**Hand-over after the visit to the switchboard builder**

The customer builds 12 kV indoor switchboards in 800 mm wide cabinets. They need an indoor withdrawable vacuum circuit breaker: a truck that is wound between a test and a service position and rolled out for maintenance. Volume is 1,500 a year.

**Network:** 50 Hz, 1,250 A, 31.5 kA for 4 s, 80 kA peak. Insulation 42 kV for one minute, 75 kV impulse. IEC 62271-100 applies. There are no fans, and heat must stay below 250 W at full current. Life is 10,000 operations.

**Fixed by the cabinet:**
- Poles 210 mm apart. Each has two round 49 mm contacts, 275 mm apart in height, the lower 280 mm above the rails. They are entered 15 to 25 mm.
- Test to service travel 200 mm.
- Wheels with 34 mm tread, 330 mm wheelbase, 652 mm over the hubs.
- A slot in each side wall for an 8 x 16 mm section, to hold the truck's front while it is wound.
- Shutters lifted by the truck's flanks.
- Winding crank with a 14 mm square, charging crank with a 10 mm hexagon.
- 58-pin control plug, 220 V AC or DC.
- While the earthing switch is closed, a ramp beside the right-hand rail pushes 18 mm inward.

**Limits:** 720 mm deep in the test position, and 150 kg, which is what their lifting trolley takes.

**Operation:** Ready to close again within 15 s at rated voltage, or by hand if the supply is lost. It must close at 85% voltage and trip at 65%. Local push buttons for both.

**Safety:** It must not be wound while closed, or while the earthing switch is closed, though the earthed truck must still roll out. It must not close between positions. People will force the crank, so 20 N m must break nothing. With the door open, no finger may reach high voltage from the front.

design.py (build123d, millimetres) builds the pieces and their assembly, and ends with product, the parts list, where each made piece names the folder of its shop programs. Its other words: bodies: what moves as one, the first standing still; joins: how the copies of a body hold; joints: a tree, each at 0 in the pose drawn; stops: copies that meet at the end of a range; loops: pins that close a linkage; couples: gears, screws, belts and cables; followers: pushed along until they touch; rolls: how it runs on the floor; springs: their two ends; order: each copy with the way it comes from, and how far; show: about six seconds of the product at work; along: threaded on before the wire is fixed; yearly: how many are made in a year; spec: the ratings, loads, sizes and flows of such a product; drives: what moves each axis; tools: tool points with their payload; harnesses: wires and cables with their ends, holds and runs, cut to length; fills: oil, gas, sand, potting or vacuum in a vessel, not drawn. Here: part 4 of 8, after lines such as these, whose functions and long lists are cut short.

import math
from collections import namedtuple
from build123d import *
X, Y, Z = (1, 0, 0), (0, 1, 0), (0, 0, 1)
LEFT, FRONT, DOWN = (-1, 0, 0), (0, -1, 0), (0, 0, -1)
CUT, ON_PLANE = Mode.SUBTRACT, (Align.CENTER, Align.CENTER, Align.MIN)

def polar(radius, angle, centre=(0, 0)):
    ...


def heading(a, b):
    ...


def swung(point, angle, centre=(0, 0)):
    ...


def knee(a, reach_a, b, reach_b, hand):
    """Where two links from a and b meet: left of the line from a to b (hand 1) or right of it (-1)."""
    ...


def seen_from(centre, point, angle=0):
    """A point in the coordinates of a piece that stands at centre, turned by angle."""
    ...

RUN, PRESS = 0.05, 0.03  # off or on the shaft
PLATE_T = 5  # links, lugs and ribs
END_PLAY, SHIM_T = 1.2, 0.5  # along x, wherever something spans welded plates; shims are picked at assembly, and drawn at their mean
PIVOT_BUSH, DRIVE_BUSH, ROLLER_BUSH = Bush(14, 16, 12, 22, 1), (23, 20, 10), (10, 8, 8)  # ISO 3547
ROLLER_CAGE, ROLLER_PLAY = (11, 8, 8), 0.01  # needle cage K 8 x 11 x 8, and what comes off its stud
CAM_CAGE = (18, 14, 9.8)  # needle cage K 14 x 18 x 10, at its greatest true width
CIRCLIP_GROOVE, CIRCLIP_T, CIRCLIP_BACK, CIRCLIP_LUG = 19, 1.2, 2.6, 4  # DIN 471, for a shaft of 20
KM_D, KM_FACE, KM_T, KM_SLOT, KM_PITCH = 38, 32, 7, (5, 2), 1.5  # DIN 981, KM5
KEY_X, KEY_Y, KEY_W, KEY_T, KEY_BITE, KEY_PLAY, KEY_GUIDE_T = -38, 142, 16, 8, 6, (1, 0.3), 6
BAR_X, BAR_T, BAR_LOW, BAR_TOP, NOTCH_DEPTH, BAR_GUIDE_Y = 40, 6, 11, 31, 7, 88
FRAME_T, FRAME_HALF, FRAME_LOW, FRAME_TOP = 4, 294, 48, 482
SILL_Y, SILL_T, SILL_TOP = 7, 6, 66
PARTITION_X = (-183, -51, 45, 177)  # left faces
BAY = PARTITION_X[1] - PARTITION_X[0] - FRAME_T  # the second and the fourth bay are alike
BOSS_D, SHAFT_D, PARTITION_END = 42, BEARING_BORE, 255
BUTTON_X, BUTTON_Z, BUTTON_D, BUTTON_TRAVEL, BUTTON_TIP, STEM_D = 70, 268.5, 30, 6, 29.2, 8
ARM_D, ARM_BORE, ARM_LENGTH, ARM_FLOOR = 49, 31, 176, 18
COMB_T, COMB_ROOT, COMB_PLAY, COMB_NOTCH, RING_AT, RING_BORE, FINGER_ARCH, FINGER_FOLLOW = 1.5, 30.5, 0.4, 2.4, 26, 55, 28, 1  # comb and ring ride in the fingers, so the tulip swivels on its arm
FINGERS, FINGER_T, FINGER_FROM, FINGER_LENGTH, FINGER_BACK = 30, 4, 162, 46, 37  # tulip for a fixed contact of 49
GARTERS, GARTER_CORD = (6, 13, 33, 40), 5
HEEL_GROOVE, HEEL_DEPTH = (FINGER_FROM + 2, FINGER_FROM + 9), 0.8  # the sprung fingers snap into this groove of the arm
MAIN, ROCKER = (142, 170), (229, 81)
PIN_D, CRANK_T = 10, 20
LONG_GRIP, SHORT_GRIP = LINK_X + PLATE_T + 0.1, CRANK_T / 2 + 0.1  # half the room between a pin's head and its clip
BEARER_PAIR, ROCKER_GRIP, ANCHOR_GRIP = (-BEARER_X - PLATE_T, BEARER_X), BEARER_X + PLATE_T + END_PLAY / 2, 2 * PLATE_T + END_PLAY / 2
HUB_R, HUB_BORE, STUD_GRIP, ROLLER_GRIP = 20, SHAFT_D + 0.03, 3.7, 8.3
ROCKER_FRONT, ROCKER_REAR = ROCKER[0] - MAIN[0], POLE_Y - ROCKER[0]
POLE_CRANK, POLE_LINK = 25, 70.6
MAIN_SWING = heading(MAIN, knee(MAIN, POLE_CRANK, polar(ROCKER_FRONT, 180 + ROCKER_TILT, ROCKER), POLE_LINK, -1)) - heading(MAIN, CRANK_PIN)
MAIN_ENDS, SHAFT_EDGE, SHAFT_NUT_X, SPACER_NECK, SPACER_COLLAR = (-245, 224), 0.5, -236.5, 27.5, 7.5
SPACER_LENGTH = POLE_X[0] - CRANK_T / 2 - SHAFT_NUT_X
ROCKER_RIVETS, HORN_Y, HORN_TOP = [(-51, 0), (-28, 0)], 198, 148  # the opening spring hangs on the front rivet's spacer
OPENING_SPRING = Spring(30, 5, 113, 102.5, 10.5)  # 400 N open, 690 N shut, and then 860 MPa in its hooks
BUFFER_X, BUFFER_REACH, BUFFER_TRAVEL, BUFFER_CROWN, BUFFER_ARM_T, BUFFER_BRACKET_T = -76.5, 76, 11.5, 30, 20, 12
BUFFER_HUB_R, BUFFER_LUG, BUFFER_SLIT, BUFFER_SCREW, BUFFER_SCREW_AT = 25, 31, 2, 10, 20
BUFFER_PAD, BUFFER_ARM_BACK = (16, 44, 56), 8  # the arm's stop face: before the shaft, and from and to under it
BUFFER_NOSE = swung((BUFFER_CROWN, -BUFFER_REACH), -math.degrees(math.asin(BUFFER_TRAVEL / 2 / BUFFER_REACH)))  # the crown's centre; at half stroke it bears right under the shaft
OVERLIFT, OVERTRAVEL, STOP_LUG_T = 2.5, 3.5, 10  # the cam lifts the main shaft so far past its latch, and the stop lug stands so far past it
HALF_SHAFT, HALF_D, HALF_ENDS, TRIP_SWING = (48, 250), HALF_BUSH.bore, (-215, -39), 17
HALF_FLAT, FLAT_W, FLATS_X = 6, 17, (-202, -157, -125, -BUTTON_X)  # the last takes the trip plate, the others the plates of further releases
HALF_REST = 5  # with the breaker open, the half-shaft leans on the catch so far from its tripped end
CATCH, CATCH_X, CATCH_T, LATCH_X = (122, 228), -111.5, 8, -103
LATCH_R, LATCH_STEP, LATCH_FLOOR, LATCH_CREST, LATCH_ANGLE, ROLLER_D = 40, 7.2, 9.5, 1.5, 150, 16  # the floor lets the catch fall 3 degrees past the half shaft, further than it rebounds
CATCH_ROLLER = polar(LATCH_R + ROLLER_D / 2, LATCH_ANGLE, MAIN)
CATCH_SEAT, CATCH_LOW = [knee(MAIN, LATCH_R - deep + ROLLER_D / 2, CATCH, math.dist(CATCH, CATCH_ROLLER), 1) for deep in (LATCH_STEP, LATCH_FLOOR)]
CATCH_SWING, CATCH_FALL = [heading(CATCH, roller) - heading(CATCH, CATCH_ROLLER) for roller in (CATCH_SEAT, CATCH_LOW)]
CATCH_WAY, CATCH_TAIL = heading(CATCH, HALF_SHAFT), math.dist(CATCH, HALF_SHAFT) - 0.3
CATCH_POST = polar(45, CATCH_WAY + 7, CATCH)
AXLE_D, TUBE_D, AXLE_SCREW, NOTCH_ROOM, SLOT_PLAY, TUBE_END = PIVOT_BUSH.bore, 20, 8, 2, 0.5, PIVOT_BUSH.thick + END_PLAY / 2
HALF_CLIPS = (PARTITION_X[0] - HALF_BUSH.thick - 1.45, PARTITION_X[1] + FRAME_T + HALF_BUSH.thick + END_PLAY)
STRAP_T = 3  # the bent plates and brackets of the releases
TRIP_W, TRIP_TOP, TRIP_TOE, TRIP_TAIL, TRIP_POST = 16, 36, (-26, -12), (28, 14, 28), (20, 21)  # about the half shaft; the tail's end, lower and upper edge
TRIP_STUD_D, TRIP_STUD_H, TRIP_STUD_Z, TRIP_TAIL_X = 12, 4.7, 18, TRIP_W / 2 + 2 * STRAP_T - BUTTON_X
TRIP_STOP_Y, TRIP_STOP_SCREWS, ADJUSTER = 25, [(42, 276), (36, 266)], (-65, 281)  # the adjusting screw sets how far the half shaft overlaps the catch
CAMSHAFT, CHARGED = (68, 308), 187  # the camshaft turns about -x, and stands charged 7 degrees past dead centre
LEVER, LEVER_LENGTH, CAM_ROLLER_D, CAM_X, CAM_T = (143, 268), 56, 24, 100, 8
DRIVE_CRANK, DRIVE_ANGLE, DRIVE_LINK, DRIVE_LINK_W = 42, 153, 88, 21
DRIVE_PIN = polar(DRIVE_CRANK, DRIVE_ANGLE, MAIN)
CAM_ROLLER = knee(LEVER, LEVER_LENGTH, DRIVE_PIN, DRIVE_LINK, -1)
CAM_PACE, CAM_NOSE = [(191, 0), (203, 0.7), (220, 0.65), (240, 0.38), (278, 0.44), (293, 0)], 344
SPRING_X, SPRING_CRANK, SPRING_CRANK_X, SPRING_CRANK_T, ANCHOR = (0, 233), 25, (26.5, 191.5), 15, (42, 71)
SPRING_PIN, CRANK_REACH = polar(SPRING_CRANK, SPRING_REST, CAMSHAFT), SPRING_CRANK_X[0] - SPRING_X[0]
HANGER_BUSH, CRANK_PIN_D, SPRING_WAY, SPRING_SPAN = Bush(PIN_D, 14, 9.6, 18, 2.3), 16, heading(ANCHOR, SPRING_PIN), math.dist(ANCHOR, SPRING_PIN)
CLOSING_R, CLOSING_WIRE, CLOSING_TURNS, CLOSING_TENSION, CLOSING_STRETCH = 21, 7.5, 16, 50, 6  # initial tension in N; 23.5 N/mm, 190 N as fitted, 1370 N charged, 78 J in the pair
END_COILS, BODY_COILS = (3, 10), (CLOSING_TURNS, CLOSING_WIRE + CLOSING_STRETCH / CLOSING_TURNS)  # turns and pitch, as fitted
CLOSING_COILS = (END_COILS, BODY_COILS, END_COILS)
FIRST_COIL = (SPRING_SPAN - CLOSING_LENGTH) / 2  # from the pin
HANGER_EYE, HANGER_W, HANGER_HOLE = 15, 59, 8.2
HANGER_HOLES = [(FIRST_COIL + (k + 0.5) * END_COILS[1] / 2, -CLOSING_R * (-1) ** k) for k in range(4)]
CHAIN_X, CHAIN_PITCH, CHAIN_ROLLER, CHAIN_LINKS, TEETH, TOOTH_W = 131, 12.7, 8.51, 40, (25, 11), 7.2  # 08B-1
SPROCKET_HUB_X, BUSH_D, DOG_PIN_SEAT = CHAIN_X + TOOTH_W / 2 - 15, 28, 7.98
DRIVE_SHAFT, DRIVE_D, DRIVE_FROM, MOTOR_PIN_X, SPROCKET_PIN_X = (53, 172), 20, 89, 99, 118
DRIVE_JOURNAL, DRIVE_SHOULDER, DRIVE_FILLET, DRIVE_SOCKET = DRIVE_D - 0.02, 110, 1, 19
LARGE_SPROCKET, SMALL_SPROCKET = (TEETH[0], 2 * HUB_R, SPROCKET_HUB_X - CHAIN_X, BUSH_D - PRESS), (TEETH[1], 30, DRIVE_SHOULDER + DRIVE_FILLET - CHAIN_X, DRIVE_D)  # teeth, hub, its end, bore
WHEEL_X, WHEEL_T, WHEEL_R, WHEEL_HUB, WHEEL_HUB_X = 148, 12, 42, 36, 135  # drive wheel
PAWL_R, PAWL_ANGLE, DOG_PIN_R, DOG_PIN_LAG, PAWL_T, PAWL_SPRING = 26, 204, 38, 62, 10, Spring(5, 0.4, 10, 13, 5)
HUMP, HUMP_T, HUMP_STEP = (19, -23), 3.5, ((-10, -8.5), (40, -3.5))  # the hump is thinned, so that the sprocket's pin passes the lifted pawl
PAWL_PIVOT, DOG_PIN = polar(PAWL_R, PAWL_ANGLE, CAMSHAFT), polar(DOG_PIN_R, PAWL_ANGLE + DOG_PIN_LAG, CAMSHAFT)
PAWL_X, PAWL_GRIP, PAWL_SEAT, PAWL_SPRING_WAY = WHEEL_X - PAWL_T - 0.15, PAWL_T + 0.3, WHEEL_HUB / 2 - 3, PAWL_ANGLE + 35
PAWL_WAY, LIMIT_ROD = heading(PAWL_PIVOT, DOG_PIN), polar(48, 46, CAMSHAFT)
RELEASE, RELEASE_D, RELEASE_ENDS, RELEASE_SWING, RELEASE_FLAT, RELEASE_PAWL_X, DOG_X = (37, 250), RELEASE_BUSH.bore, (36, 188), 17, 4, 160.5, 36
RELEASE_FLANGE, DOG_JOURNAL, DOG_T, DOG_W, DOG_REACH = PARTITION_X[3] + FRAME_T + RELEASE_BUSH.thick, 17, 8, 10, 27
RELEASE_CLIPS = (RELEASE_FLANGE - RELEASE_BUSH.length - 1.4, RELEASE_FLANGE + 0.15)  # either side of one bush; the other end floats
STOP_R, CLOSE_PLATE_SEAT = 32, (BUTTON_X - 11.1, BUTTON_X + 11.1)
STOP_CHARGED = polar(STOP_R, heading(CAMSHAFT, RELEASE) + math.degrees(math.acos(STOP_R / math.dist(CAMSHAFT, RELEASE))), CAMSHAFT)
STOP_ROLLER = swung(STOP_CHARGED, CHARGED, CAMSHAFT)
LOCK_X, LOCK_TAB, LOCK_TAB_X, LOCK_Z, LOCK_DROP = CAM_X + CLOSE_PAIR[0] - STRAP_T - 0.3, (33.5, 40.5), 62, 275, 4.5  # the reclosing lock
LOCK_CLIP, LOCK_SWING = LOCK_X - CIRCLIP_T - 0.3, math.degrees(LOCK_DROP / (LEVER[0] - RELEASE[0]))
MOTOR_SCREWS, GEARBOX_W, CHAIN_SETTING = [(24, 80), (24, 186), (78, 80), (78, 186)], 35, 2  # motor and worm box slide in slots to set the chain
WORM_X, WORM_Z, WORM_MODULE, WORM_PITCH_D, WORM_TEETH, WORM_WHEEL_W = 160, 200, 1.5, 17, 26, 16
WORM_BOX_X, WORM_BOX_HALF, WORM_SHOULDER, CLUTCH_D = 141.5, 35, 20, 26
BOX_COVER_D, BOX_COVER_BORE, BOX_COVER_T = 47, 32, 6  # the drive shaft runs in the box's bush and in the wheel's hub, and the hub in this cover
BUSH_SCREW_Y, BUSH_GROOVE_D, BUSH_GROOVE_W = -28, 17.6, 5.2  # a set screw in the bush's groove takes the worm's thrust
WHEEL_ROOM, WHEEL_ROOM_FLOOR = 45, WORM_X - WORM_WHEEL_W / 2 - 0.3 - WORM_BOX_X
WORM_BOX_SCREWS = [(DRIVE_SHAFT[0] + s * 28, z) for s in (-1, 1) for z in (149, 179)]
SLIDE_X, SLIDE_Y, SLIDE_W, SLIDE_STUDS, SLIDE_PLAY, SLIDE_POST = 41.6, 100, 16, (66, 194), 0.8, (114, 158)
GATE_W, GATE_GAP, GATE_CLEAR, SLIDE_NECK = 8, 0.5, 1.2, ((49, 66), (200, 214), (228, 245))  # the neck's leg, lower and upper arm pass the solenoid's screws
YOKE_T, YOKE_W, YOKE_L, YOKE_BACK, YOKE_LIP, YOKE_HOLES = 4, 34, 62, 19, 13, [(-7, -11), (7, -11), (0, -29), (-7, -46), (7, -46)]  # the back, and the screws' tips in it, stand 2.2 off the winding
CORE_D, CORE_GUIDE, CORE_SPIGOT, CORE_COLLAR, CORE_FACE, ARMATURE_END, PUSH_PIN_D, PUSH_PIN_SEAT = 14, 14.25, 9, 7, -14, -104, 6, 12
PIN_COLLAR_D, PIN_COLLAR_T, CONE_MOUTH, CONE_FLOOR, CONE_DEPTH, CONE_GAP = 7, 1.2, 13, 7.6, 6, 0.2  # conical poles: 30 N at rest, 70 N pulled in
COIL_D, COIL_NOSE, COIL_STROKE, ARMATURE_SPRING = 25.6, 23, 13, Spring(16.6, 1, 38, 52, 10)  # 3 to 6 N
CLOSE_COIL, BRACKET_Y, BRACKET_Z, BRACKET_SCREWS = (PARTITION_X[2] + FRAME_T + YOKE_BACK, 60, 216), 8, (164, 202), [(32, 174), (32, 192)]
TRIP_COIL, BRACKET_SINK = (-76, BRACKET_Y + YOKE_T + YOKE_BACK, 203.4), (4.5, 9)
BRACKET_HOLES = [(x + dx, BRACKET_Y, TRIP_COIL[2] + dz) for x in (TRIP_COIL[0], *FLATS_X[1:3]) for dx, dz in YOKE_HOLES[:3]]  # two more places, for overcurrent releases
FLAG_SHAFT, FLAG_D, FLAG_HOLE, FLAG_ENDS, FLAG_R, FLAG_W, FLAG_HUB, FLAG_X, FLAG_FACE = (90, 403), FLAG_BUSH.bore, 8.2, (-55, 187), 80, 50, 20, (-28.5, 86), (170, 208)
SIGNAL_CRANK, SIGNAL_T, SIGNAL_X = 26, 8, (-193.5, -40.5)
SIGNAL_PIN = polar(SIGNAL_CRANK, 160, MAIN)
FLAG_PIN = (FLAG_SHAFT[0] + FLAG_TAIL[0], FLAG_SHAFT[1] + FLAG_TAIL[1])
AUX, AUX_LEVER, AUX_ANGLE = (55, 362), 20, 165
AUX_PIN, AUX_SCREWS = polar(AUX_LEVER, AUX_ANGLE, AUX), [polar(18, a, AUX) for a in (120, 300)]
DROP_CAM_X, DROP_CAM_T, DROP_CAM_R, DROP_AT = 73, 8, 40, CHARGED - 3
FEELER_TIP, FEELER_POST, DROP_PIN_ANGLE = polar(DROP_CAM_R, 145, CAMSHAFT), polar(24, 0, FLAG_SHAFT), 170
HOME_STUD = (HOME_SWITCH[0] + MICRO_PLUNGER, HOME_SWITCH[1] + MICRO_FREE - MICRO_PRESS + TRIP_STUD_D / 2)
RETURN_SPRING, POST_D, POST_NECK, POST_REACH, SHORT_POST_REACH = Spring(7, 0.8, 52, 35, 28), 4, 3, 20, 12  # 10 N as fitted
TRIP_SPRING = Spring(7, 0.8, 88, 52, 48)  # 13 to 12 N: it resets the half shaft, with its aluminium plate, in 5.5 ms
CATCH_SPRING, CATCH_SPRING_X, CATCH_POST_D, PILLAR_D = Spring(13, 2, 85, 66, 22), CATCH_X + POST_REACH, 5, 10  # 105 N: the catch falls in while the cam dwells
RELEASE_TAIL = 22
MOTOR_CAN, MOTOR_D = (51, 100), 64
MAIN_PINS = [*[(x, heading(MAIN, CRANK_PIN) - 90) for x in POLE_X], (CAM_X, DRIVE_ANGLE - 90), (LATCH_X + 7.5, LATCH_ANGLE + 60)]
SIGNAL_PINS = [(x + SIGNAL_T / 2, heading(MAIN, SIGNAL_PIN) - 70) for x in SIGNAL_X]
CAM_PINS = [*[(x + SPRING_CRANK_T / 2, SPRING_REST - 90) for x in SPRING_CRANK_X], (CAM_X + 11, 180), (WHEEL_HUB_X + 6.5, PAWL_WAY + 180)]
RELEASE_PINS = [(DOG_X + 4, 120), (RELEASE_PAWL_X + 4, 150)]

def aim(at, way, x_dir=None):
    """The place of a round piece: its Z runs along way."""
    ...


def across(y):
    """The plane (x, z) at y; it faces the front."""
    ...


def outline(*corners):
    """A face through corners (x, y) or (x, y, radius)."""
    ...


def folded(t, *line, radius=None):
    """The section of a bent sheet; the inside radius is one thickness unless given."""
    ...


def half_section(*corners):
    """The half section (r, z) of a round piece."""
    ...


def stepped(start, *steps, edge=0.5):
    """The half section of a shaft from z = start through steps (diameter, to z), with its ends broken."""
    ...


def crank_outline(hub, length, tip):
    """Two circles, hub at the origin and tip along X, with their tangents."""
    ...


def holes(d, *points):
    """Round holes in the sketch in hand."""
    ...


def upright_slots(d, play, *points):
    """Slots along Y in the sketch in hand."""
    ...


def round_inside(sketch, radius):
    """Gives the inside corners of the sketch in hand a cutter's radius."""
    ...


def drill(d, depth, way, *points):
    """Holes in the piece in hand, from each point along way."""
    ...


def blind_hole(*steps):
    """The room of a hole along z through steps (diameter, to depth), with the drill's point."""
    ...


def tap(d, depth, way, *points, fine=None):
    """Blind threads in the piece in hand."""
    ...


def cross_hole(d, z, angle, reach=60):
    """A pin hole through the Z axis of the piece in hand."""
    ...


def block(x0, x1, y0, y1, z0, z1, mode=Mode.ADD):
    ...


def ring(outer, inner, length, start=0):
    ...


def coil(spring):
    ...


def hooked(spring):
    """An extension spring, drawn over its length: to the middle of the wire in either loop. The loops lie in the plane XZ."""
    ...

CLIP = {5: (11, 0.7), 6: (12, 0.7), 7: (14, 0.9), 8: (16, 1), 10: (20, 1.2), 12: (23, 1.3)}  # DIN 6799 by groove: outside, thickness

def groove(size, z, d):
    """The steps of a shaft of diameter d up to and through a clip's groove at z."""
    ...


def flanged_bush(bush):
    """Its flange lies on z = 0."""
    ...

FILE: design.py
def make_tulip_finger():
    """X runs along the arm, Y out from its axis. The heel bears on the arm, the toe on the fixed contact, which lifts it level."""
    seat, barb, toe = ARM_D / 2, HEEL_GROOVE[1] - FINGER_FROM - 0.2, ARM_D / 2 - FINGER_FOLLOW
    notches = [corner for x in (ARM_LENGTH - FINGER_FROM + COMB_T + 0.3, RING_AT + COMB_T + 0.3)
               for corner in ((x - COMB_NOTCH, FINGER_ARCH), (x - COMB_NOTCH, COMB_ROOT), (x, COMB_ROOT), (x, FINGER_ARCH))]
    with BuildPart() as finger:
        with BuildSketch():
            add(outline((0, seat + 3), (3, seat - HEEL_DEPTH, 3), (barb, seat - HEEL_DEPTH), (barb, FINGER_ARCH), *notches,
                        (29.5, toe + 0.25, 2), (38, toe, 3), (FINGER_LENGTH, seat + 4, 1), (FINGER_LENGTH, FINGER_BACK, 2), (0, FINGER_BACK, 2)))
            holes(GARTER_CORD + 0.2, *[(x, FINGER_BACK + 0.6) for x in GARTERS])
        extrude(amount=FINGER_T / 2, both=True)
    return finger.part


def make_garter_spring():
    with BuildPart() as garter:
        Torus(FINGER_BACK + 0.5, GARTER_CORD / 2)
    return garter.part


# ======== Main shaft and linkage. Shafts lie along z, which is the breaker's x.
def make_main_shaft():
    with BuildPart() as shaft:
        revolve(stepped(MAIN_ENDS[0], (SHAFT_D, MAIN_ENDS[1]), edge=SHAFT_EDGE), Axis.Z)
        for x, angle in (*MAIN_PINS, (BUFFER_X, 0)):
            cross_hole(8, x, angle)
        for x, angle in SIGNAL_PINS:
            cross_hole(4, x, angle)
    return shaft.part


def make_shaft_spacer():
    """Left of either outer pole's crank: one takes the slotted nut, the other the shaft's end thrust. Its neck clears the pole links."""
    with BuildPart() as spacer:
        revolve(stepped(0, (KM_D, SPACER_COLLAR), (SPACER_NECK, SPACER_LENGTH), edge=0.3), Axis.Z)
        Hole((SHAFT_D + 0.1) / 2)
    return spacer.part


def crank(length, tip, eye, thick, pin, pin_angle, hub=HUB_R, bore=HUB_BORE):
    with BuildPart() as piece:
        with BuildSketch():
            add(crank_outline(hub, length, tip))
            holes(bore)
            holes(eye, (length, 0))
        extrude(amount=thick)
        cross_hole(pin, thick / 2, pin_angle)
    return piece.part


def make_pole_crank():
    return crank(POLE_CRANK, 11, PIN_D, CRANK_T, 8, 90)


def make_drive_crank():
    return crank(DRIVE_CRANK, 11, PIN_D, CRANK_T, 8, 90)


def make_signal_crank():
    return crank(SIGNAL_CRANK, 7, 6, SIGNAL_T, 4, -70, hub=18)


def make_spring_crank():
    return crank(SPRING_CRANK, 12, 12, SPRING_CRANK_T, 8, 90)


def make_switch_lever():
    return crank(AUX_LEVER, 7, 6, SIGNAL_T, 3, 90, hub=8, bore=FLAG_D)


def link(length, wide, eye, thick):
    with BuildPart() as piece:
        with BuildSketch():
            with Locations((length / 2, 0)):
                SlotCenterToCenter(length, wide)
            holes(eye, (0, 0), (length, 0))
        extrude(amount=thick)
    return piece.part


def make_pole_link():
    return link(POLE_LINK, 22, PIN_D, PLATE_T)


def make_drive_link():
    return link(DRIVE_LINK, DRIVE_LINK_W, PIN_D, PLATE_T)


def make_flag_rod():
    return link(math.dist(SIGNAL_PIN, FLAG_PIN), 13, 6.2, 3)


def make_switch_rod():
    return link(math.dist(SIGNAL_PIN, AUX_PIN), 13, 6.2, 3)


def make_rocker_plate():
    with BuildPart() as plate:
        with BuildSketch():
            add(crank_outline(18, ROCKER_REAR, 12))
            add(crank_outline(18, ROCKER_FRONT, 12), rotation=180)
            holes(PIN_D, (0, 0), (-ROCKER_FRONT, 0))
            holes(5, *ROCKER_RIVETS)
            with Locations((ROCKER_REAR, 0)):
                SlotCenterToCenter(1, PIN_D, mode=CUT)  # the rod runs straight
        extrude(amount=PLATE_T)
    return plate.part


def make_rocker_spacer():
    return ring(PIN_D, 5, 2 * PLATE_T)


def headed_pin(d, grip, clip, tail=3.5):
    """The head lies under z = 0, the clip at z = grip."""
    with BuildPart() as pin:
        revolve(stepped(-3, (d + 4, 0), *groove(clip, grip, d - RUN), (d - RUN, grip + tail)), Axis.Z)
    return pin.part


def make_link_pin():
    return headed_pin(PIN_D, 2 * LONG_GRIP, 8)


def make_short_pin():
    return headed_pin(PIN_D, 2 * SHORT_GRIP, 8)


def make_rocker_pin():
    return headed_pin(PIN_D, 2 * ROCKER_GRIP, 8)


def make_anchor_pin():
    return headed_pin(PIN_D, 2 * ANCHOR_GRIP, 8)


def make_lock_pin():
    """The middle rocker's front pin; its tail carries the racking lock."""
    return headed_pin(PIN_D, 2 * LONG_GRIP, 8, tail=KEY_T / 2 + 2 * KEY_PLAY[0] - KEY_X - LONG_GRIP)


def make_axle():
    """A pillar between two partitions, with a shim at each end; a pivot tube turns on it."""
    with BuildPart() as axle:
        revolve(stepped(SHIM_T, (AXLE_D - RUN, BAY - SHIM_T)), Axis.Z)
        tap(AXLE_SCREW, 18, Z, (0, 0, SHIM_T))
        tap(AXLE_SCREW, 18, DOWN, (0, 0, BAY - SHIM_T))
    return axle.part


def make_pivot_tube():
    """In the fourth bay, a circlip in its groove keeps the reclosing lock on."""
    clip = LOCK_CLIP - PARTITION_X[2] - FRAME_T
    with BuildPart() as tube:
        revolve(stepped(TUBE_END, (TUBE_D + PRESS, clip), (CIRCLIP_GROOVE, clip + CIRCLIP_T + 0.1), (TUBE_D + PRESS, BAY - TUBE_END)), Axis.Z)
        drill(PIVOT_BUSH.outer, BAY, Z, (0, 0, 0))
    return tube.part


def stud(d, seat, grip, clip, fits=(PRESS, -RUN)):
    """Pressed in below z = 0; the clip lies at z = grip."""
    with BuildPart() as pin:
        revolve(stepped(-seat, (d + fits[0], 0), *groove(clip, grip, d + fits[1]), (d + fits[1], grip + 2.5), edge=0.3), Axis.Z)
    return pin.part


def make_link_stud():
    # The seat is knurled, and drawn plain
    return stud(6, SIGNAL_T, STUD_GRIP, 5)


def make_roller_stud():
    return stud(8, 8, ROLLER_GRIP, 7, fits=(PRESS, -ROLLER_PLAY))


def make_pawl_stud():
    return stud(8, WHEEL_T, PAWL_GRIP, 6)


def make_latch_roller():
    """On a lined bush, which bears the blow of latching."""
    return ring(ROLLER_D, ROLLER_BUSH[0], ROLLER_BUSH[2], 0.1)


def make_stop_roller():
    """On needles: the closing coil needs 25 N to draw the pawl from it, and has 33 or more at 85% of its voltage."""
    return ring(ROLLER_D, ROLLER_CAGE[0], ROLLER_CAGE[2], 0.1)


def make_cam_roller():
    """On needles, so that the closing springs' work goes into the contact springs."""
    return ring(CAM_ROLLER_D, CAM_CAGE[0], 2 * PLATE_T - 0.4, 0.2 - PLATE_T)


def make_roller_sleeve():
    """The inner race of the cam roller's needles, on the link pin between the lever plates."""
    return ring(CAM_CAGE[1] - ROLLER_PLAY, PIN_D, CAM_CAGE[2], -CAM_CAGE[2] / 2)


def spring_post(reach, d=POST_D):
    """The spring's loop lies in the groove at z = 0."""
    with BuildPart() as post:
        revolve(stepped(-reach, (d + PRESS, -1.2), (POST_NECK, 1.2), (d + PRESS, 3), edge=0.3), Axis.Z)
    return post.part


def make_spring_post():
    return spring_post(POST_REACH)


def make_short_post():
    return spring_post(SHORT_POST_REACH)


def make_catch_post():
    return spring_post(POST_REACH, CATCH_POST_D)


def make_long_post():
    """A pillar on the second partition; the catch spring's loop lies in the groove at z = 0."""
    foot = CATCH_SPRING_X - PARTITION_X[1]
    with BuildPart() as post:
        revolve(stepped(foot, (PILLAR_D, -6), (CATCH_POST_D, -1.2), (POST_NECK, 1.2), (CATCH_POST_D, 3), edge=0.3), Axis.Z)
        tap(5, 12, Z, (0, 0, foot))
    return post.part


def make_return_spring():
    return hooked(RETURN_SPRING)


def make_trip_spring():
    return hooked(TRIP_SPRING)


def make_catch_spring():
    return hooked(CATCH_SPRING)


def make_opening_spring():
    return hooked(OPENING_SPRING)


def buffer_arm_blank():
    """Hangs down from the main shaft. Its crowned nose rolls on the buffer's button, so that the blow runs along the rod."""
    (pad, _, knee_z), top, tip = BUFFER_PAD, polar(BUFFER_CROWN, 160, BUFFER_NOSE), polar(BUFFER_CROWN, 191, BUFFER_NOSE)
    with BuildPart() as arm:
        with BuildSketch() as profile:
            with BuildLine():
                Polyline(tip, (BUFFER_ARM_BACK, tip[1]), (BUFFER_ARM_BACK, 0), (-pad, 0), (-pad, -knee_z), top)
                ThreePointArc(top, polar(BUFFER_CROWN, 180, BUFFER_NOSE), tip)
            make_face()
            fillet(profile.vertices().sort_by_distance((BUFFER_ARM_BACK, tip[1]))[0], 8)
            Circle(BUFFER_HUB_R)
            add(outline((BUFFER_HUB_R, 0), (BUFFER_HUB_R, BUFFER_LUG, 2), (-BUFFER_HUB_R, BUFFER_LUG, 2), (-BUFFER_HUB_R, 0)))
            round_inside(profile, 3)
            holes(HUB_BORE)
        extrude(amount=BUFFER_ARM_T)
    return arm.part


def make_buffer_arm():
    middle = (0, BUFFER_SCREW_AT, BUFFER_ARM_T / 2)
    with BuildPart() as arm:
        add(buffer_arm_blank())
        cross_hole(8, BUFFER_ARM_T / 2, 0)
        drill(BUFFER_SCREW + 1, BUFFER_HUB_R, LEFT, middle)
        drill(BUFFER_SCREW, BUFFER_HUB_R, X, middle)
        block(-BUFFER_SLIT / 2, BUFFER_SLIT / 2, 0, BUFFER_LUG, 0, BUFFER_ARM_T, CUT)
    return arm.part


# ======== Trip latch
def make_latch_cam():
    """The catch's roller rides on its rim, and drops behind the step when the contacts are shut. The step leans, so that it throws the freed catch out."""
    seat, floor, heel = seen_from(MAIN, CATCH_SEAT, MAIN_SWING), LATCH_R - LATCH_FLOOR, polar(LATCH_R, LATCH_ANGLE + 8)
    crest = knee((0, 0), LATCH_R - LATCH_CREST, seat, ROLLER_D / 2 + LATCH_CREST, 1)
    way, top, push = heading((0, 0), seat), heading((0, 0), crest), heading(crest, seat)
    touch = polar(LATCH_CREST, push, crest)
    root = polar((seen_from((0, 0), touch, way)[0] - floor) / math.sin(math.radians(way - push)), push - 90, touch)
    with BuildPart() as cam:
        with BuildSketch() as profile:
            with BuildLine():
                Polyline(heel, polar(HUB_R, LATCH_ANGLE + 45), (0, 0), polar(HUB_R, way - 70), swung((floor, -6), way), root, touch)
                ThreePointArc(touch, polar(LATCH_CREST, (push + top) / 2, crest), polar(LATCH_R, top))
                ThreePointArc(polar(LATCH_R, top), polar(LATCH_R, LATCH_ANGLE), heel)
            make_face()
            Circle(HUB_R)
            round_inside(profile, 6)
            holes(HUB_BORE)
        extrude(amount=15)
        cross_hole(8, 7.5, MAIN_PINS[4][1])
    return cam.part


def make_catch():
    """X points to the half-shaft. Latched, the tail's edge lies under the half-shaft's round side."""
    roller = seen_from(CATCH, CATCH_ROLLER, CATCH_WAY)
    edge = HALF_D / 2 - CATCH_TAIL * math.sin(math.radians(CATCH_SWING))
    with BuildPart() as catch:
        with BuildSketch() as profile:
            add(outline((0, -12), (CATCH_TAIL - 14, edge), (CATCH_TAIL, edge), (CATCH_TAIL, HALF_D / 2 + 1.5, 1), (0, 15)))
            Circle(CATCH_TAIL, mode=Mode.INTERSECT)
            add(crank_outline(15, math.hypot(*roller), 7.5), rotation=heading((0, 0), roller))
            round_inside(profile, 4)
            holes(TUBE_D)
            holes(8, roller)
            holes(CATCH_POST_D, seen_from(CATCH, CATCH_POST, CATCH_WAY))
        extrude(amount=CATCH_T)
    return catch.part


def half_shaft_blank():
    d = HALF_D - RUN
    return Solid.revolve(stepped(HALF_ENDS[0], *groove(12, HALF_CLIPS[0], d), *groove(12, HALF_CLIPS[1], d), (d, HALF_ENDS[1])), 360, Axis.Z)


def make_half_shaft():
    with BuildPart() as shaft:
        add(half_shaft_blank())
        with Locations(Location((0, 0, CATCH_X + CATCH_T / 2), (0, 0, CATCH_WAY + HALF_REST + 180))):
            Box(HALF_D, 2 * HALF_D, CATCH_T + 2 * NOTCH_ROOM, align=(Align.MIN, Align.CENTER, Align.CENTER), mode=CUT)
        for x in FLATS_X:
            block(-HALF_D, -HALF_FLAT, -HALF_D, HALF_D, x - FLAT_W / 2, x + FLAT_W / 2, CUT)
            cross_hole(5, x, 0)
    return shaft.part


def make_trip_plate():
    """About the half shaft: the button pushes its stud, the trip solenoid lifts its toe, the spring lifts its tail."""
    web, (reach, sole), (end, low, high) = -HALF_FLAT - STRAP_T / 2, TRIP_TOE, TRIP_TAIL
    with BuildPart() as plate:
        with BuildSketch(Plane.YZ):
            add(folded(STRAP_T, (web, TRIP_TOP), (web, sole + STRAP_T / 2), (reach, sole + STRAP_T / 2)))
        extrude(amount=TRIP_W / 2, both=True)
        with BuildSketch(Plane.XY.offset(low)):
            tail = TRIP_TAIL_X + BUTTON_X - STRAP_T / 2
            add(folded(STRAP_T, (0, web), (tail, web), (tail, end)))
        extrude(amount=high - low)
        drill(5.5, STRAP_T, FRONT, (0, -HALF_FLAT, 0))
        drill(6, STRAP_T, FRONT, (0, -HALF_FLAT, TRIP_STUD_Z))
        drill(POST_D, TRIP_W, X, (0, *TRIP_POST))
    return plate.part


def make_trip_stud():
    with BuildPart() as stud:
        revolve(stepped(-STRAP_T, (6 + PRESS, 0), (TRIP_STUD_D, TRIP_STUD_H), edge=0.4), Axis.Z)
    return stud.part


def make_trip_stop():
    """Carries the adjusting screw in front of the trip plate."""
    wall, root, (x, z) = PARTITION_X[1] - STRAP_T / 2, TRIP_STOP_Y + 2 * STRAP_T, ADJUSTER
    with BuildPart() as bracket:
        with BuildSketch(Plane.XY.offset(z)):
            add(folded(STRAP_T, (wall, root + 5), (wall, TRIP_STOP_Y + STRAP_T / 2), (x - 7, TRIP_STOP_Y + STRAP_T / 2)))
        extrude(amount=6, both=True)
        with BuildSketch(Plane.YZ.offset(wall)):
            add(outline((root, z + 6), (root, z - 21, 2), (root + 7, z - 21, 3), (root + 17, z - 13, 3), (root + 17, z + 6, 2)))
        extrude(amount=STRAP_T / 2, both=True)
        drill(3, STRAP_T, LEFT, *[(PARTITION_X[1], *p) for p in TRIP_STOP_SCREWS])
        drill(4, STRAP_T, Y, (x, TRIP_STOP_Y, z))
    return bracket.part


def coil_bracket_blank():
    left, right, web = PARTITION_X[1] - BAY + SHIM_T + YOKE_T / 2, PARTITION_X[1] - SHIM_T - YOKE_T / 2, BRACKET_Y + YOKE_T / 2
    with BuildPart() as blank:
        with BuildSketch(Plane.XY.offset(BRACKET_Z[0])):
            add(folded(YOKE_T, (left, 42), (left, web), (right, web), (right, 42)))
        extrude(amount=BRACKET_Z[1] - BRACKET_Z[0])
        drill(4, BAY, LEFT, *[(PARTITION_X[1], *p) for p in BRACKET_SCREWS])
    return blank.part


def make_coil_bracket():
    with BuildPart() as bracket:
        add(coil_bracket_blank())
        with Locations(*[aim(p, FRONT) for p in BRACKET_HOLES]):
            CounterSinkHole(BRACKET_SINK[0] / 2, BRACKET_SINK[1] / 2, depth=YOKE_T, counter_sink_angle=90)
    return bracket.part


# ======== Solenoids
def make_solenoid_yoke():
    back, nose, foot = YOKE_T / 2 - YOKE_BACK, -YOKE_T / 2, YOKE_T / 2 - YOKE_L
    with BuildPart() as yoke:
        with BuildSketch(Plane.YZ):
            add(folded(YOKE_T, (YOKE_LIP, nose), (back, nose), (back, foot), (YOKE_LIP, foot)))
        extrude(amount=YOKE_W / 2, both=True)
        drill(CORE_SPIGOT, YOKE_T, DOWN, (0, 0, 0))
        drill(CORE_GUIDE, YOKE_T, Z, (0, 0, -YOKE_L))
        drill(4, YOKE_T, Y, *[(x, -YOKE_BACK, z) for x, z in YOKE_HOLES])
    return yoke.part


def make_solenoid_core():
    """The fixed pole; it guides the push pin. A clip outside the yoke holds it against the pull."""
    rim, spigot, clip = CORE_FACE - CONE_DEPTH, (CORE_SPIGOT + PRESS) / 2, CLIP[7][1] + 0.05
    with BuildPart() as core:
        revolve(half_section((0, CORE_FACE), (CONE_FLOOR / 2, CORE_FACE), (CONE_MOUTH / 2, rim), (CORE_D / 2, rim), (CORE_D / 2, -YOKE_T), (spigot, -YOKE_T), (spigot, 0), (3.5, 0),
                             (3.5, clip), (spigot, clip), (spigot, CORE_COLLAR - 0.3), (spigot - 0.3, CORE_COLLAR), (0, CORE_COLLAR)), Axis.Z)
        Hole((PUSH_PIN_D + 0.1) / 2)
    return core.part


def make_armature():
    seat, face, slope = -YOKE_L - ARMATURE_SPRING.fitted, CORE_FACE - COIL_STROKE - PIN_COLLAR_T, (CONE_MOUTH - CONE_FLOOR) / 2 / CONE_DEPTH
    tip = CONE_FLOOR / 2 + slope * PIN_COLLAR_T - CONE_GAP
    with BuildPart() as armature:
        revolve(stepped(ARMATURE_END, *groove(10, seat - CLIP[10][1], CORE_D), (CORE_D, face)), Axis.Z)
        revolve(half_section((tip, face), (CORE_D, face - (CORE_D - tip) / slope), (CORE_D, face)), Axis.Z, mode=CUT)
        add(aim((0, 0, face), DOWN) * blind_hole((PUSH_PIN_D - PRESS, PUSH_PIN_SEAT)), mode=CUT)
    return armature.part


def make_push_pin():
    """Of brass, so that it carries no flux. Its collar strikes the core and keeps the armature from sticking; its clip is the back stop."""
    r, front, clip = PUSH_PIN_D / 2, CORE_FACE - COIL_STROKE, CORE_COLLAR + CLIP[5][1] + 0.05
    foot, back = front - PUSH_PIN_SEAT, front - PIN_COLLAR_T
    with BuildPart() as pin:
        revolve(half_section((0, foot), (r - 0.5, foot), (r, foot + 0.5), (r, back), (PIN_COLLAR_D / 2, back), (PIN_COLLAR_D / 2, front), (r, front),
                             (r, CORE_COLLAR), (2.5, CORE_COLLAR), (2.5, clip), (r, clip), (r, COIL_NOSE, r - 0.1), (0, COIL_NOSE)), Axis.Z)
    return pin.part


def make_solenoid_coil():
    """The taped winding on its bobbin."""
    bore, low, high = CORE_GUIDE / 2, YOKE_T + 0.1 - YOKE_L, -YOKE_T - 0.1
    with BuildPart() as winding:
        revolve(half_section((bore, low), (COIL_D / 2, low, YOKE_T), (COIL_D / 2, high, YOKE_T), (bore, high)), Axis.Z)
    return winding.part


def make_armature_spring():
    return coil(ARMATURE_SPRING)


# ======== Closing drive
def make_camshaft():
    with BuildPart() as shaft:
        revolve(stepped(SPRING_CRANK_X[0], (SHAFT_D, SPRING_CRANK_X[1] + SPRING_CRANK_T), edge=SHAFT_EDGE), Axis.Z)
        for x, angle in CAM_PINS:
            cross_hole(8, x, angle)
        cross_hole(4, DROP_CAM_X + DROP_CAM_T / 2, DROP_PIN_ANGLE)
    return shaft.part


def cam_lift(turn):
    """The main shaft's angle when the cam has turned so far."""
    def area(to):
        return sum((min(to, b) - a) * (u + (v - u) * (min(to, b) - a) / (b - a) / 2) for (a, u), (b, v) in zip(CAM_PACE, CAM_PACE[1:]) if to > a)
    return (MAIN_SWING + OVERLIFT) * area(turn) / area(CAM_NOSE)


def roller_track(turn):
    """The middle of the cam's roller on the cam, when that has turned so far."""
    pin = swung(DRIVE_PIN, cam_lift(turn), MAIN)
    return Vector(seen_from(CAMSHAFT, knee(LEVER, LEVER_LENGTH, pin, DRIVE_LINK, -1), -turn))


def cam_face(turn):
    along = (roller_track(turn + 0.01) - roller_track(turn - 0.01)).normalized()
    return roller_track(turn) + along.rotate(Axis.Z, 90) * CAM_ROLLER_D / 2


def make_closing_cam():
    start, top = CAM_PACE[0][0], CAM_PACE[-1][0]
    nose, base = cam_face(CAM_NOSE), cam_face(start).length
    root = polar(base, heading((0, 0), tuple(nose)))
    with BuildPart() as cam:
        with BuildSketch() as profile:
            with BuildLine():
                ThreePointArc(root, cam_face(start / 2), cam_face(start))
                Spline(*[cam_face(turn) for turn in range(start, top + 1, 3)])
                ThreePointArc(cam_face(top), cam_face((top + CAM_NOSE) / 2), nose)
                Line(nose, root)
            make_face()
            fillet(profile.vertices().sort_by_distance(nose)[0], 3)
            round_inside(profile, 7)
        extrude(amount=CAM_T / 2, both=True)
        Cylinder(HUB_R, SPROCKET_HUB_X - CAM_X - 0.3, align=ON_PLANE)
        fillet(cam.edges().filter_by_position(Axis.Z, CAM_T / 2, CAM_T / 2).filter_by(lambda edge: edge.is_closed), 1)
        Hole(HUB_BORE / 2)
        cross_hole(8, CAM_PINS[2][0] - CAM_X, CAM_PINS[2][1])
    return cam.part


def make_lever_plate():
    with BuildPart() as plate:
        with BuildSketch():
            add(crank_outline(15, LEVER_LENGTH, 10.5))
            holes(TUBE_D)
            holes(PIN_D, (LEVER_LENGTH, 0))
        extrude(amount=PLATE_T)
    return plate.part


def make_crank_pin():
    """Pressed in below z = 0."""
    with BuildPart() as pin:
        revolve(stepped(-SPRING_CRANK_T, (12 + 1.5 * PRESS, 0), (CRANK_PIN_D, CRANK_REACH - PLATE_T), (PIN_D - RUN, CRANK_REACH + PLATE_T), (8, CRANK_REACH + 14)), Axis.Z)
    return pin.part


def make_spring_hanger():
    """X points to the spring, whose first two coils are wound through the holes."""
    (short, long), half, peak = [x + END_COILS[1] - HANGER_HOLE / 2 for x, _ in HANGER_HOLES[2:]], HANGER_W / 2, -HANGER_EYE * math.sqrt(2)
    with BuildPart() as hanger:
        with BuildSketch():
            add(outline((peak, 0, HANGER_EYE), (peak + half, -half, 8), (short, -half, 2), (short, -12, 8), (long, 12, 8), (long, half, 2), (peak + half, half, 8)))
            holes(HANGER_BUSH.outer)
            holes(HANGER_HOLE, *HANGER_HOLES)
        extrude(amount=PLATE_T / 2, both=True)
    return hanger.part


def make_hanger_bush():
    return flanged_bush(HANGER_BUSH._replace(outer=HANGER_BUSH.outer + PRESS))


def make_closing_spring():
    """Wound coil on coil between its hangers, and drawn stretched as it is fitted; the lower pin lies on z = 0."""
    z = FIRST_COIL
    with BuildPart() as spring:
        for turns, pitch in CLOSING_COILS:
            with BuildLine():
                Helix(pitch, turns * pitch, CLOSING_R, center=(0, 0, z))
            with BuildSketch(Plane.XZ), Locations(Location((CLOSING_R, z), 90)):
                Circle(CLOSING_WIRE / 2)
            sweep(is_frenet=True, clean=False)
            z += turns * pitch
    return spring.part


def pitch_radius(teeth):
    return CHAIN_PITCH / 2 / math.sin(math.pi / teeth)

def chain_pins():
    """The chain's pins round both sprockets, from the rear of the large one."""
    (large, small), (r1, r2) = TEETH, map(pitch_radius, TEETH)
    way, lean = heading(CAMSHAFT, DRIVE_SHAFT), math.degrees(math.acos((r1 - r2) / math.dist(CAMSHAFT, DRIVE_SHAFT)))
    wraps = small * lean / 180, large * (1 - lean / 180)
    run = (CHAIN_LINKS - sum(wraps)) / 2
    between = lambda a, b, part: polar(math.dist(a, b) * part, heading(a, b), a)
    pins = []
    for s in range(CHAIN_LINKS):
        if s < run:
            pins.append(between(polar(r1, way + lean, CAMSHAFT), polar(r2, way + lean, DRIVE_SHAFT), s / run))
        elif s < run + wraps[0]:
            pins.append(polar(r2, way + lean - (s - run) * 360 / small, DRIVE_SHAFT))
        elif s < 2 * run + wraps[0]:
            pins.append(between(polar(r2, way - lean, DRIVE_SHAFT), polar(r1, way - lean, CAMSHAFT), (s - run - wraps[0]) / run))
        else:
            pins.append(polar(r1, way - lean - (s - 2 * run - wraps[0]) * 360 / large, CAMSHAFT))
    return pins


def make_chain():
    pins = chain_pins()
    with BuildPart() as chain:
        for first, inner, outer in ((0, 3.9, 5.65), (1, 5.65, 7.25)):
            with BuildSketch(Plane.XY.offset(inner), Plane.XY.offset(-outer)):
                with Locations(*[Location(polar(math.dist(a, b) / 2, heading(a, b), a), heading(a, b)) for a, b in list(zip(pins, pins[1:] + pins[:1]))[first::2]]):
                    SlotCenterToCenter(CHAIN_PITCH, 11.8 - 1.4 * first)
            extrude(amount=outer - inner)
        for d, half in ((CHAIN_ROLLER, 3.9), (4.45, 8.5)):
            with BuildSketch(), Locations(*pins):
                Circle(d / 2)
            extrude(amount=half, both=True)
    return chain.part


def sprocket_blank(teeth, hub, hub_from, bore):
    """The rim lies about z = 0, the hub below it."""
    tip, half = round(pitch_radius(teeth) + 2.5, 1), TOOTH_W / 2
    return Solid.revolve(half_section((bore / 2, hub_from), (hub / 2 - 0.5, hub_from), (hub / 2, hub_from + 0.5), (hub / 2, -half), (tip - 6, -half), (tip, 1.5 - half), (tip, half - 1.5),
                                      (tip - 6, half), (bore / 2, half)), 360, Axis.Z)


def sprocket_gaps(teeth, centre):
    """ISO 606 tooth gaps, turned to take the chain's rollers."""
    pitch, seat, first = pitch_radius(teeth), 0.51 * CHAIN_ROLLER, min(chain_pins(), key=lambda p: math.dist(p, centre))
    lip = polar(seat, 120, (pitch, 0))
    flank = polar(9, 30, lip)
    with BuildSketch() as gaps:
        with BuildSketch(mode=Mode.PRIVATE) as gap:
            with BuildLine():
                ThreePointArc(lip, (pitch - seat, 0), (lip[0], -lip[1]))
                Polyline((lip[0], -lip[1]), (flank[0], -flank[1]), flank, lip)
            make_face()
        with PolarLocations(0, teeth, heading(centre, first)):
            add(gap.sketch)
    return gaps.sketch


def make_large_sprocket():
    with BuildPart() as sprocket:
        add(sprocket_blank(*LARGE_SPROCKET))
        extrude(sprocket_gaps(TEETH[0], CAMSHAFT), amount=TOOTH_W, both=True, mode=CUT)
        drill(DOG_PIN_SEAT, TOOTH_W, Z, (*seen_from(CAMSHAFT, DOG_PIN), -TOOTH_W / 2))
    return sprocket.part


def make_small_sprocket():
    with BuildPart() as sprocket:
        add(sprocket_blank(*SMALL_SPROCKET))
        extrude(sprocket_gaps(TEETH[1], DRIVE_SHAFT), amount=TOOTH_W, both=True, mode=CUT)
        cross_hole(5, SPROCKET_PIN_X - CHAIN_X, 90)
    return sprocket.part


def make_drive_wheel():
    with BuildPart() as wheel:
        revolve(stepped(WHEEL_HUB_X, (WHEEL_HUB, WHEEL_X), (2 * WHEEL_R, WHEEL_X + WHEEL_T)), Axis.Z)
        drill(HUB_BORE, 30, Z, (0, 0, WHEEL_HUB_X))
        drill(8, WHEEL_T, Z, *[(*seen_from(CAMSHAFT, p), WHEEL_X) for p in (PAWL_PIVOT, STOP_ROLLER)])
        cross_hole(8, *CAM_PINS[3])
        add(aim((*polar(WHEEL_HUB / 2, PAWL_SPRING_WAY), PAWL_X + PAWL_T / 2), (*polar(-1, PAWL_SPRING_WAY), 0)) * blind_hole((5.5, WHEEL_HUB / 2 - PAWL_SEAT)), mode=CUT)
    return wheel.part


def make_drive_pawl():
    """X points to the sprocket's pin. The limit rod rides over the hump and lifts the pawl off the pin; the heel rests on the hub."""
    tip, hub = math.dist(PAWL_PIVOT, DOG_PIN) - 4, seen_from(PAWL_PIVOT, CAMSHAFT, PAWL_WAY)
    push, heel = PAWL_SPRING_WAY - PAWL_WAY, knee((0, 0), 13.5, hub, WHEEL_HUB / 2 + 4, 1)
    seat = polar(PAWL_SEAT + PAWL_SPRING.fitted, push, hub)
    with BuildPart() as pawl:
        with BuildSketch() as profile:
            add(outline((0, 0), (-2, -5), (*HUMP, 4), (tip, -4), (tip, 3.5), polar(4, push + 90, seat), polar(12, push - 90, seat)))
            Circle(tip, mode=Mode.INTERSECT)
            add(crank_outline(4, math.hypot(*heel), 4), rotation=heading((0, 0), heel))
            Circle(7)
            round_inside(profile, 3.5)
            holes(8)
        extrude(amount=PAWL_T)
        step = extrude(outline(*HUMP_STEP, *[(x, HUMP[1]) for x, _ in HUMP_STEP[::-1]]), amount=PAWL_T - HUMP_T, mode=Mode.PRIVATE).solid()
        add(step.fillet(1, step.edges().group_by(Axis.Z)[-1].sort_by(Axis.Y)[-1:]), mode=CUT)
    return pawl.part


def make_pawl_spring():
    return coil(PAWL_SPRING)


def make_limit_rod():
    with BuildPart() as rod:
        revolve(stepped(WHEEL_X - HUMP_T - 2, (10, PARTITION_X[3])), Axis.Z)
        tap(6, 14, DOWN, (0, 0, PARTITION_X[3]))
    return rod.part


def make_release_shaft():
    d = RELEASE_D - RUN
    with BuildPart() as shaft:
        revolve(stepped(RELEASE_ENDS[0], *[step for x in RELEASE_CLIPS for step in groove(10, x, d)], (d, RELEASE_ENDS[1])), Axis.Z)
        block(-RELEASE_D, -RELEASE_FLAT, -RELEASE_D, RELEASE_D, *CLOSE_PLATE_SEAT, CUT)
        cross_hole(5, BUTTON_X, 0)
        for x, angle in RELEASE_PINS:
            cross_hole(3, x, angle)
    return shaft.part


def make_close_plate():
    with BuildPart() as plate:
        with BuildSketch():
            add(outline(*[(x, z - RELEASE[1], 2) for x, z in ((-11, CLOSE_COIL[2] - 8), (11, CLOSE_COIL[2] - 8), (11, BUTTON_Z + 5), (-11, BUTTON_Z + 5))]))
            holes(5.5)
        extrude(amount=3)
    return plate.part


def make_closing_pawl():
    """Its end is an arc about the release shaft, so the charged springs do not turn it."""
    way, reach = heading(RELEASE, STOP_CHARGED), math.dist(RELEASE, STOP_CHARGED) - ROLLER_D / 2
    with BuildPart() as pawl:
        with BuildSketch() as profile:
            add(outline((0, -8), (reach, -5), (reach, 4), (0, 7)), rotation=way)
            Circle(reach - 0.02, mode=Mode.INTERSECT)
            Circle(11)
            with Locations((0, -RELEASE_TAIL / 2)):
                SlotCenterToCenter(RELEASE_TAIL, 10, rotation=90)
            round_inside(profile, 4)
            holes(RELEASE_D)
            holes(POST_D, (0, -RELEASE_TAIL))
        extrude(amount=8)
        cross_hole(3, 4, RELEASE_PINS[1][1])
    return pawl.part


def make_reclosing_lock():
    """Lies on the drive link's eye. With the breaker closed it drops until its foot rests on the release shaft, and its tab stands behind the close plate."""
    (front, rear), (y, z), foot = LOCK_TAB, LEVER, RELEASE[1] + RELEASE_D / 2 + LOCK_DROP
    under, root = CAM_ROLLER[1] + DRIVE_LINK_W / 2, LOCK_Z - STRAP_T
    with BuildPart() as lock:
        with BuildSketch(Plane.YZ.offset(LOCK_X)):
            add(outline((front, root), (front, foot, 1), (rear + 14, foot, 4), (CAM_ROLLER[0] - 12, under, 4), (y - 30, under, 10), (y, z - 6), (y + 6, z + 6), (y - 26, under + 9, 19),
                        (CAM_ROLLER[0] - 17, under + 9, 13), (rear + 10, root, 2)))
            with Locations(LEVER):
                Circle(15)
            holes(TUBE_D + 0.3, LEVER)
        extrude(amount=STRAP_T)
        with BuildSketch(across(rear)):
            add(folded(STRAP_T, (LOCK_X + STRAP_T / 2, root - 1), (LOCK_X + STRAP_T / 2, LOCK_Z + STRAP_T / 2), (LOCK_TAB_X, LOCK_Z + STRAP_T / 2)))
        extrude(amount=rear - front)
    return lock.part


def make_interlock_dog():
    """Hangs from the release shaft, and swings forward over the slide's gate."""
    with BuildPart() as dog:
        with BuildSketch() as profile:
            Rectangle(DOG_W, DOG_REACH + 1, align=(Align.CENTER, Align.MAX))
            Circle(DOG_REACH, mode=Mode.INTERSECT)
            Circle(10)
            round_inside(profile, 5.5)
        extrude(amount=DOG_T)
        Cylinder((DOG_JOURNAL - RUN) / 2, PARTITION_X[2] + FRAME_T + 1 - DOG_X, align=ON_PLANE)  # the shaft's left journal
        Hole(RELEASE_D / 2)
        cross_hole(3, 4, RELEASE_PINS[0][1])
    return dog.part


def make_interlock_slide():
    """The position bar lifts it between the two positions. From 2.5 off either, its gate stands before the dog and stops the release shaft after 1 degree; the pawl lets go at 4.6."""
    y, nose, front, rear = SLIDE_Y, BAR_TOP - NOTCH_DEPTH, SLIDE_Y - SLIDE_W / 2, SLIDE_Y + SLIDE_W / 2
    (leg, lower, upper), gate, ear = SLIDE_NECK, RELEASE[0] - DOG_W / 2 - GATE_GAP, TRIP_STUD_D / 2
    top = RELEASE[1] - math.sqrt(DOG_REACH ** 2 - (RELEASE[0] - gate) ** 2) - GATE_CLEAR
    with BuildPart() as slide:
        with BuildSketch():
            add(outline((y - 2, nose, 2), (y + 2, nose, 2), (rear, nose + 8), (rear, HOME_STUD[1] - ear), (HOME_STUD[0] + ear + 1, HOME_STUD[1] - ear, 4),
                        (HOME_STUD[0] + ear + 1, HOME_STUD[1] + ear, 4), (front, HOME_STUD[1] + ear, 6), (front - 10, upper[1], 6), (leg[0], upper[1], 6), (leg[0], lower[1], 2),
                        (gate, lower[1], 1), (gate, top), (gate - GATE_W, top, 1), (gate - GATE_W, lower[0], 4), (leg[1], lower[0], 6), (leg[1], upper[0], 2), (front, upper[0], 4), (front, nose + 8)))
            with Locations((rear, SLIDE_POST[1])):
                SlotCenterToCenter(2 * (SLIDE_POST[0] - rear), 11)
            upright_slots(6.3, NOTCH_DEPTH + 2 * SLIDE_PLAY, *[(y, z - NOTCH_DEPTH / 2) for z in SLIDE_STUDS])
            holes(6, HOME_STUD)
            holes(POST_D, SLIDE_POST)
        extrude(amount=STRAP_T)
    return slide.part


def make_gear_motor_case():
    """The gearbox's mounting face lies on z = 0; the motor lies under the output."""
    with BuildPart() as case:
        with BuildSketch():
            add(outline((14, SILL_TOP + 1, 5), (88, SILL_TOP + 1, 5), (88, 198, 5), (14, 198, 5)))
        extrude(amount=GEARBOX_W)
        block(0, 100, SILL_TOP, 134, GEARBOX_W - 6, GEARBOX_W, CUT)
        with Locations((*MOTOR_CAN, GEARBOX_W - 6)):
            add(Solid.revolve(stepped(0, (MOTOR_D, 74), (MOTOR_D - 2, 88), edge=1), 360, Axis.Z))
        drill(12.1, 20, DOWN, (*DRIVE_SHAFT, GEARBOX_W))
        drill(6, 14, Z, *[(*p, 0) for p in MOTOR_SCREWS])
    return case.part


def make_gear_motor_shaft():
    with BuildPart() as shaft:
        revolve(stepped(PARTITION_X[2] + FRAME_T + GEARBOX_W - 20, (12, MOTOR_PIN_X + 8)), Axis.Z)
        cross_hole(5, MOTOR_PIN_X, 90)
    return shaft.part


def make_drive_shaft():
    with BuildPart() as shaft:
        revolve(stepped(DRIVE_FROM, (28, DRIVE_SHOULDER), (DRIVE_JOURNAL, PARTITION_X[3] - 0.5)), Axis.Z)
        drill(12, DRIVE_SOCKET, Z, (0, 0, DRIVE_FROM))
        for z, radius in ((DRIVE_SHOULDER, DRIVE_FILLET), (DRIVE_FROM + DRIVE_SOCKET, 0.5)):
            fillet(shaft.edges().filter_by(GeomType.CIRCLE).filter_by_position(Axis.Z, z - 0.01, z + 0.01).sort_by(SortBy.RADIUS)[0], radius)
        cross_hole(5, MOTOR_PIN_X, 90)
        cross_hole(5, SPROCKET_PIN_X, 90)
    return shaft.part


def make_worm_box():
    """About the drive shaft, which it carries on both sides of the wheel; the partition keeps its cover in."""
    wide, worm = PARTITION_X[3] - WORM_BOX_X, (-WORM_BOX_HALF, WORM_Z - DRIVE_SHAFT[1], WORM_X - WORM_BOX_X)
    with BuildPart() as box:
        extrude(outline((-WORM_BOX_HALF, -33, 2), (WORM_BOX_HALF, -33, 2), (WORM_BOX_HALF, 48, 2), (-WORM_BOX_HALF, 48, 2)), amount=wide)
        revolve(stepped(0, (DRIVE_BUSH[0], WHEEL_ROOM_FLOOR), (WHEEL_ROOM, wide - BOX_COVER_T), (BOX_COVER_D, wide), edge=0), Axis.Z, mode=CUT)
        drill(10, 2 * WORM_BOX_HALF, X, worm)
        drill(22, WORM_BOX_HALF + WORM_SHOULDER + 0.1, X, worm)
        tap(6, 14, DOWN, *[(*seen_from(DRIVE_SHAFT, p), wide) for p in WORM_BOX_SCREWS])
        drill(5, PARTITION_X[3] - WORM_X, DOWN, (BUSH_SCREW_Y, worm[1], wide))
    return box.part


def make_worm_box_cover():
    with BuildPart() as cover:
        revolve(stepped(-BOX_COVER_T, (BOX_COVER_D + 1.5 * PRESS, 0), edge=0.3), Axis.Z)
        Hole(BOX_COVER_BORE / 2)
    return cover.part


def make_worm_bush():
    seat = 22 + 1.5 * PRESS
    with BuildPart() as bush:
        revolve(stepped(-WORM_BOX_HALF - 2, (29, -WORM_BOX_HALF), (seat, BUSH_SCREW_Y - BUSH_GROOVE_W / 2), (BUSH_GROOVE_D, BUSH_SCREW_Y + BUSH_GROOVE_W / 2), (seat, -WORM_SHOULDER - 0.1)), Axis.Z)
        drill(14, WORM_BOX_HALF, Z, (0, 0, -WORM_BOX_HALF - 2))
    return bush.part
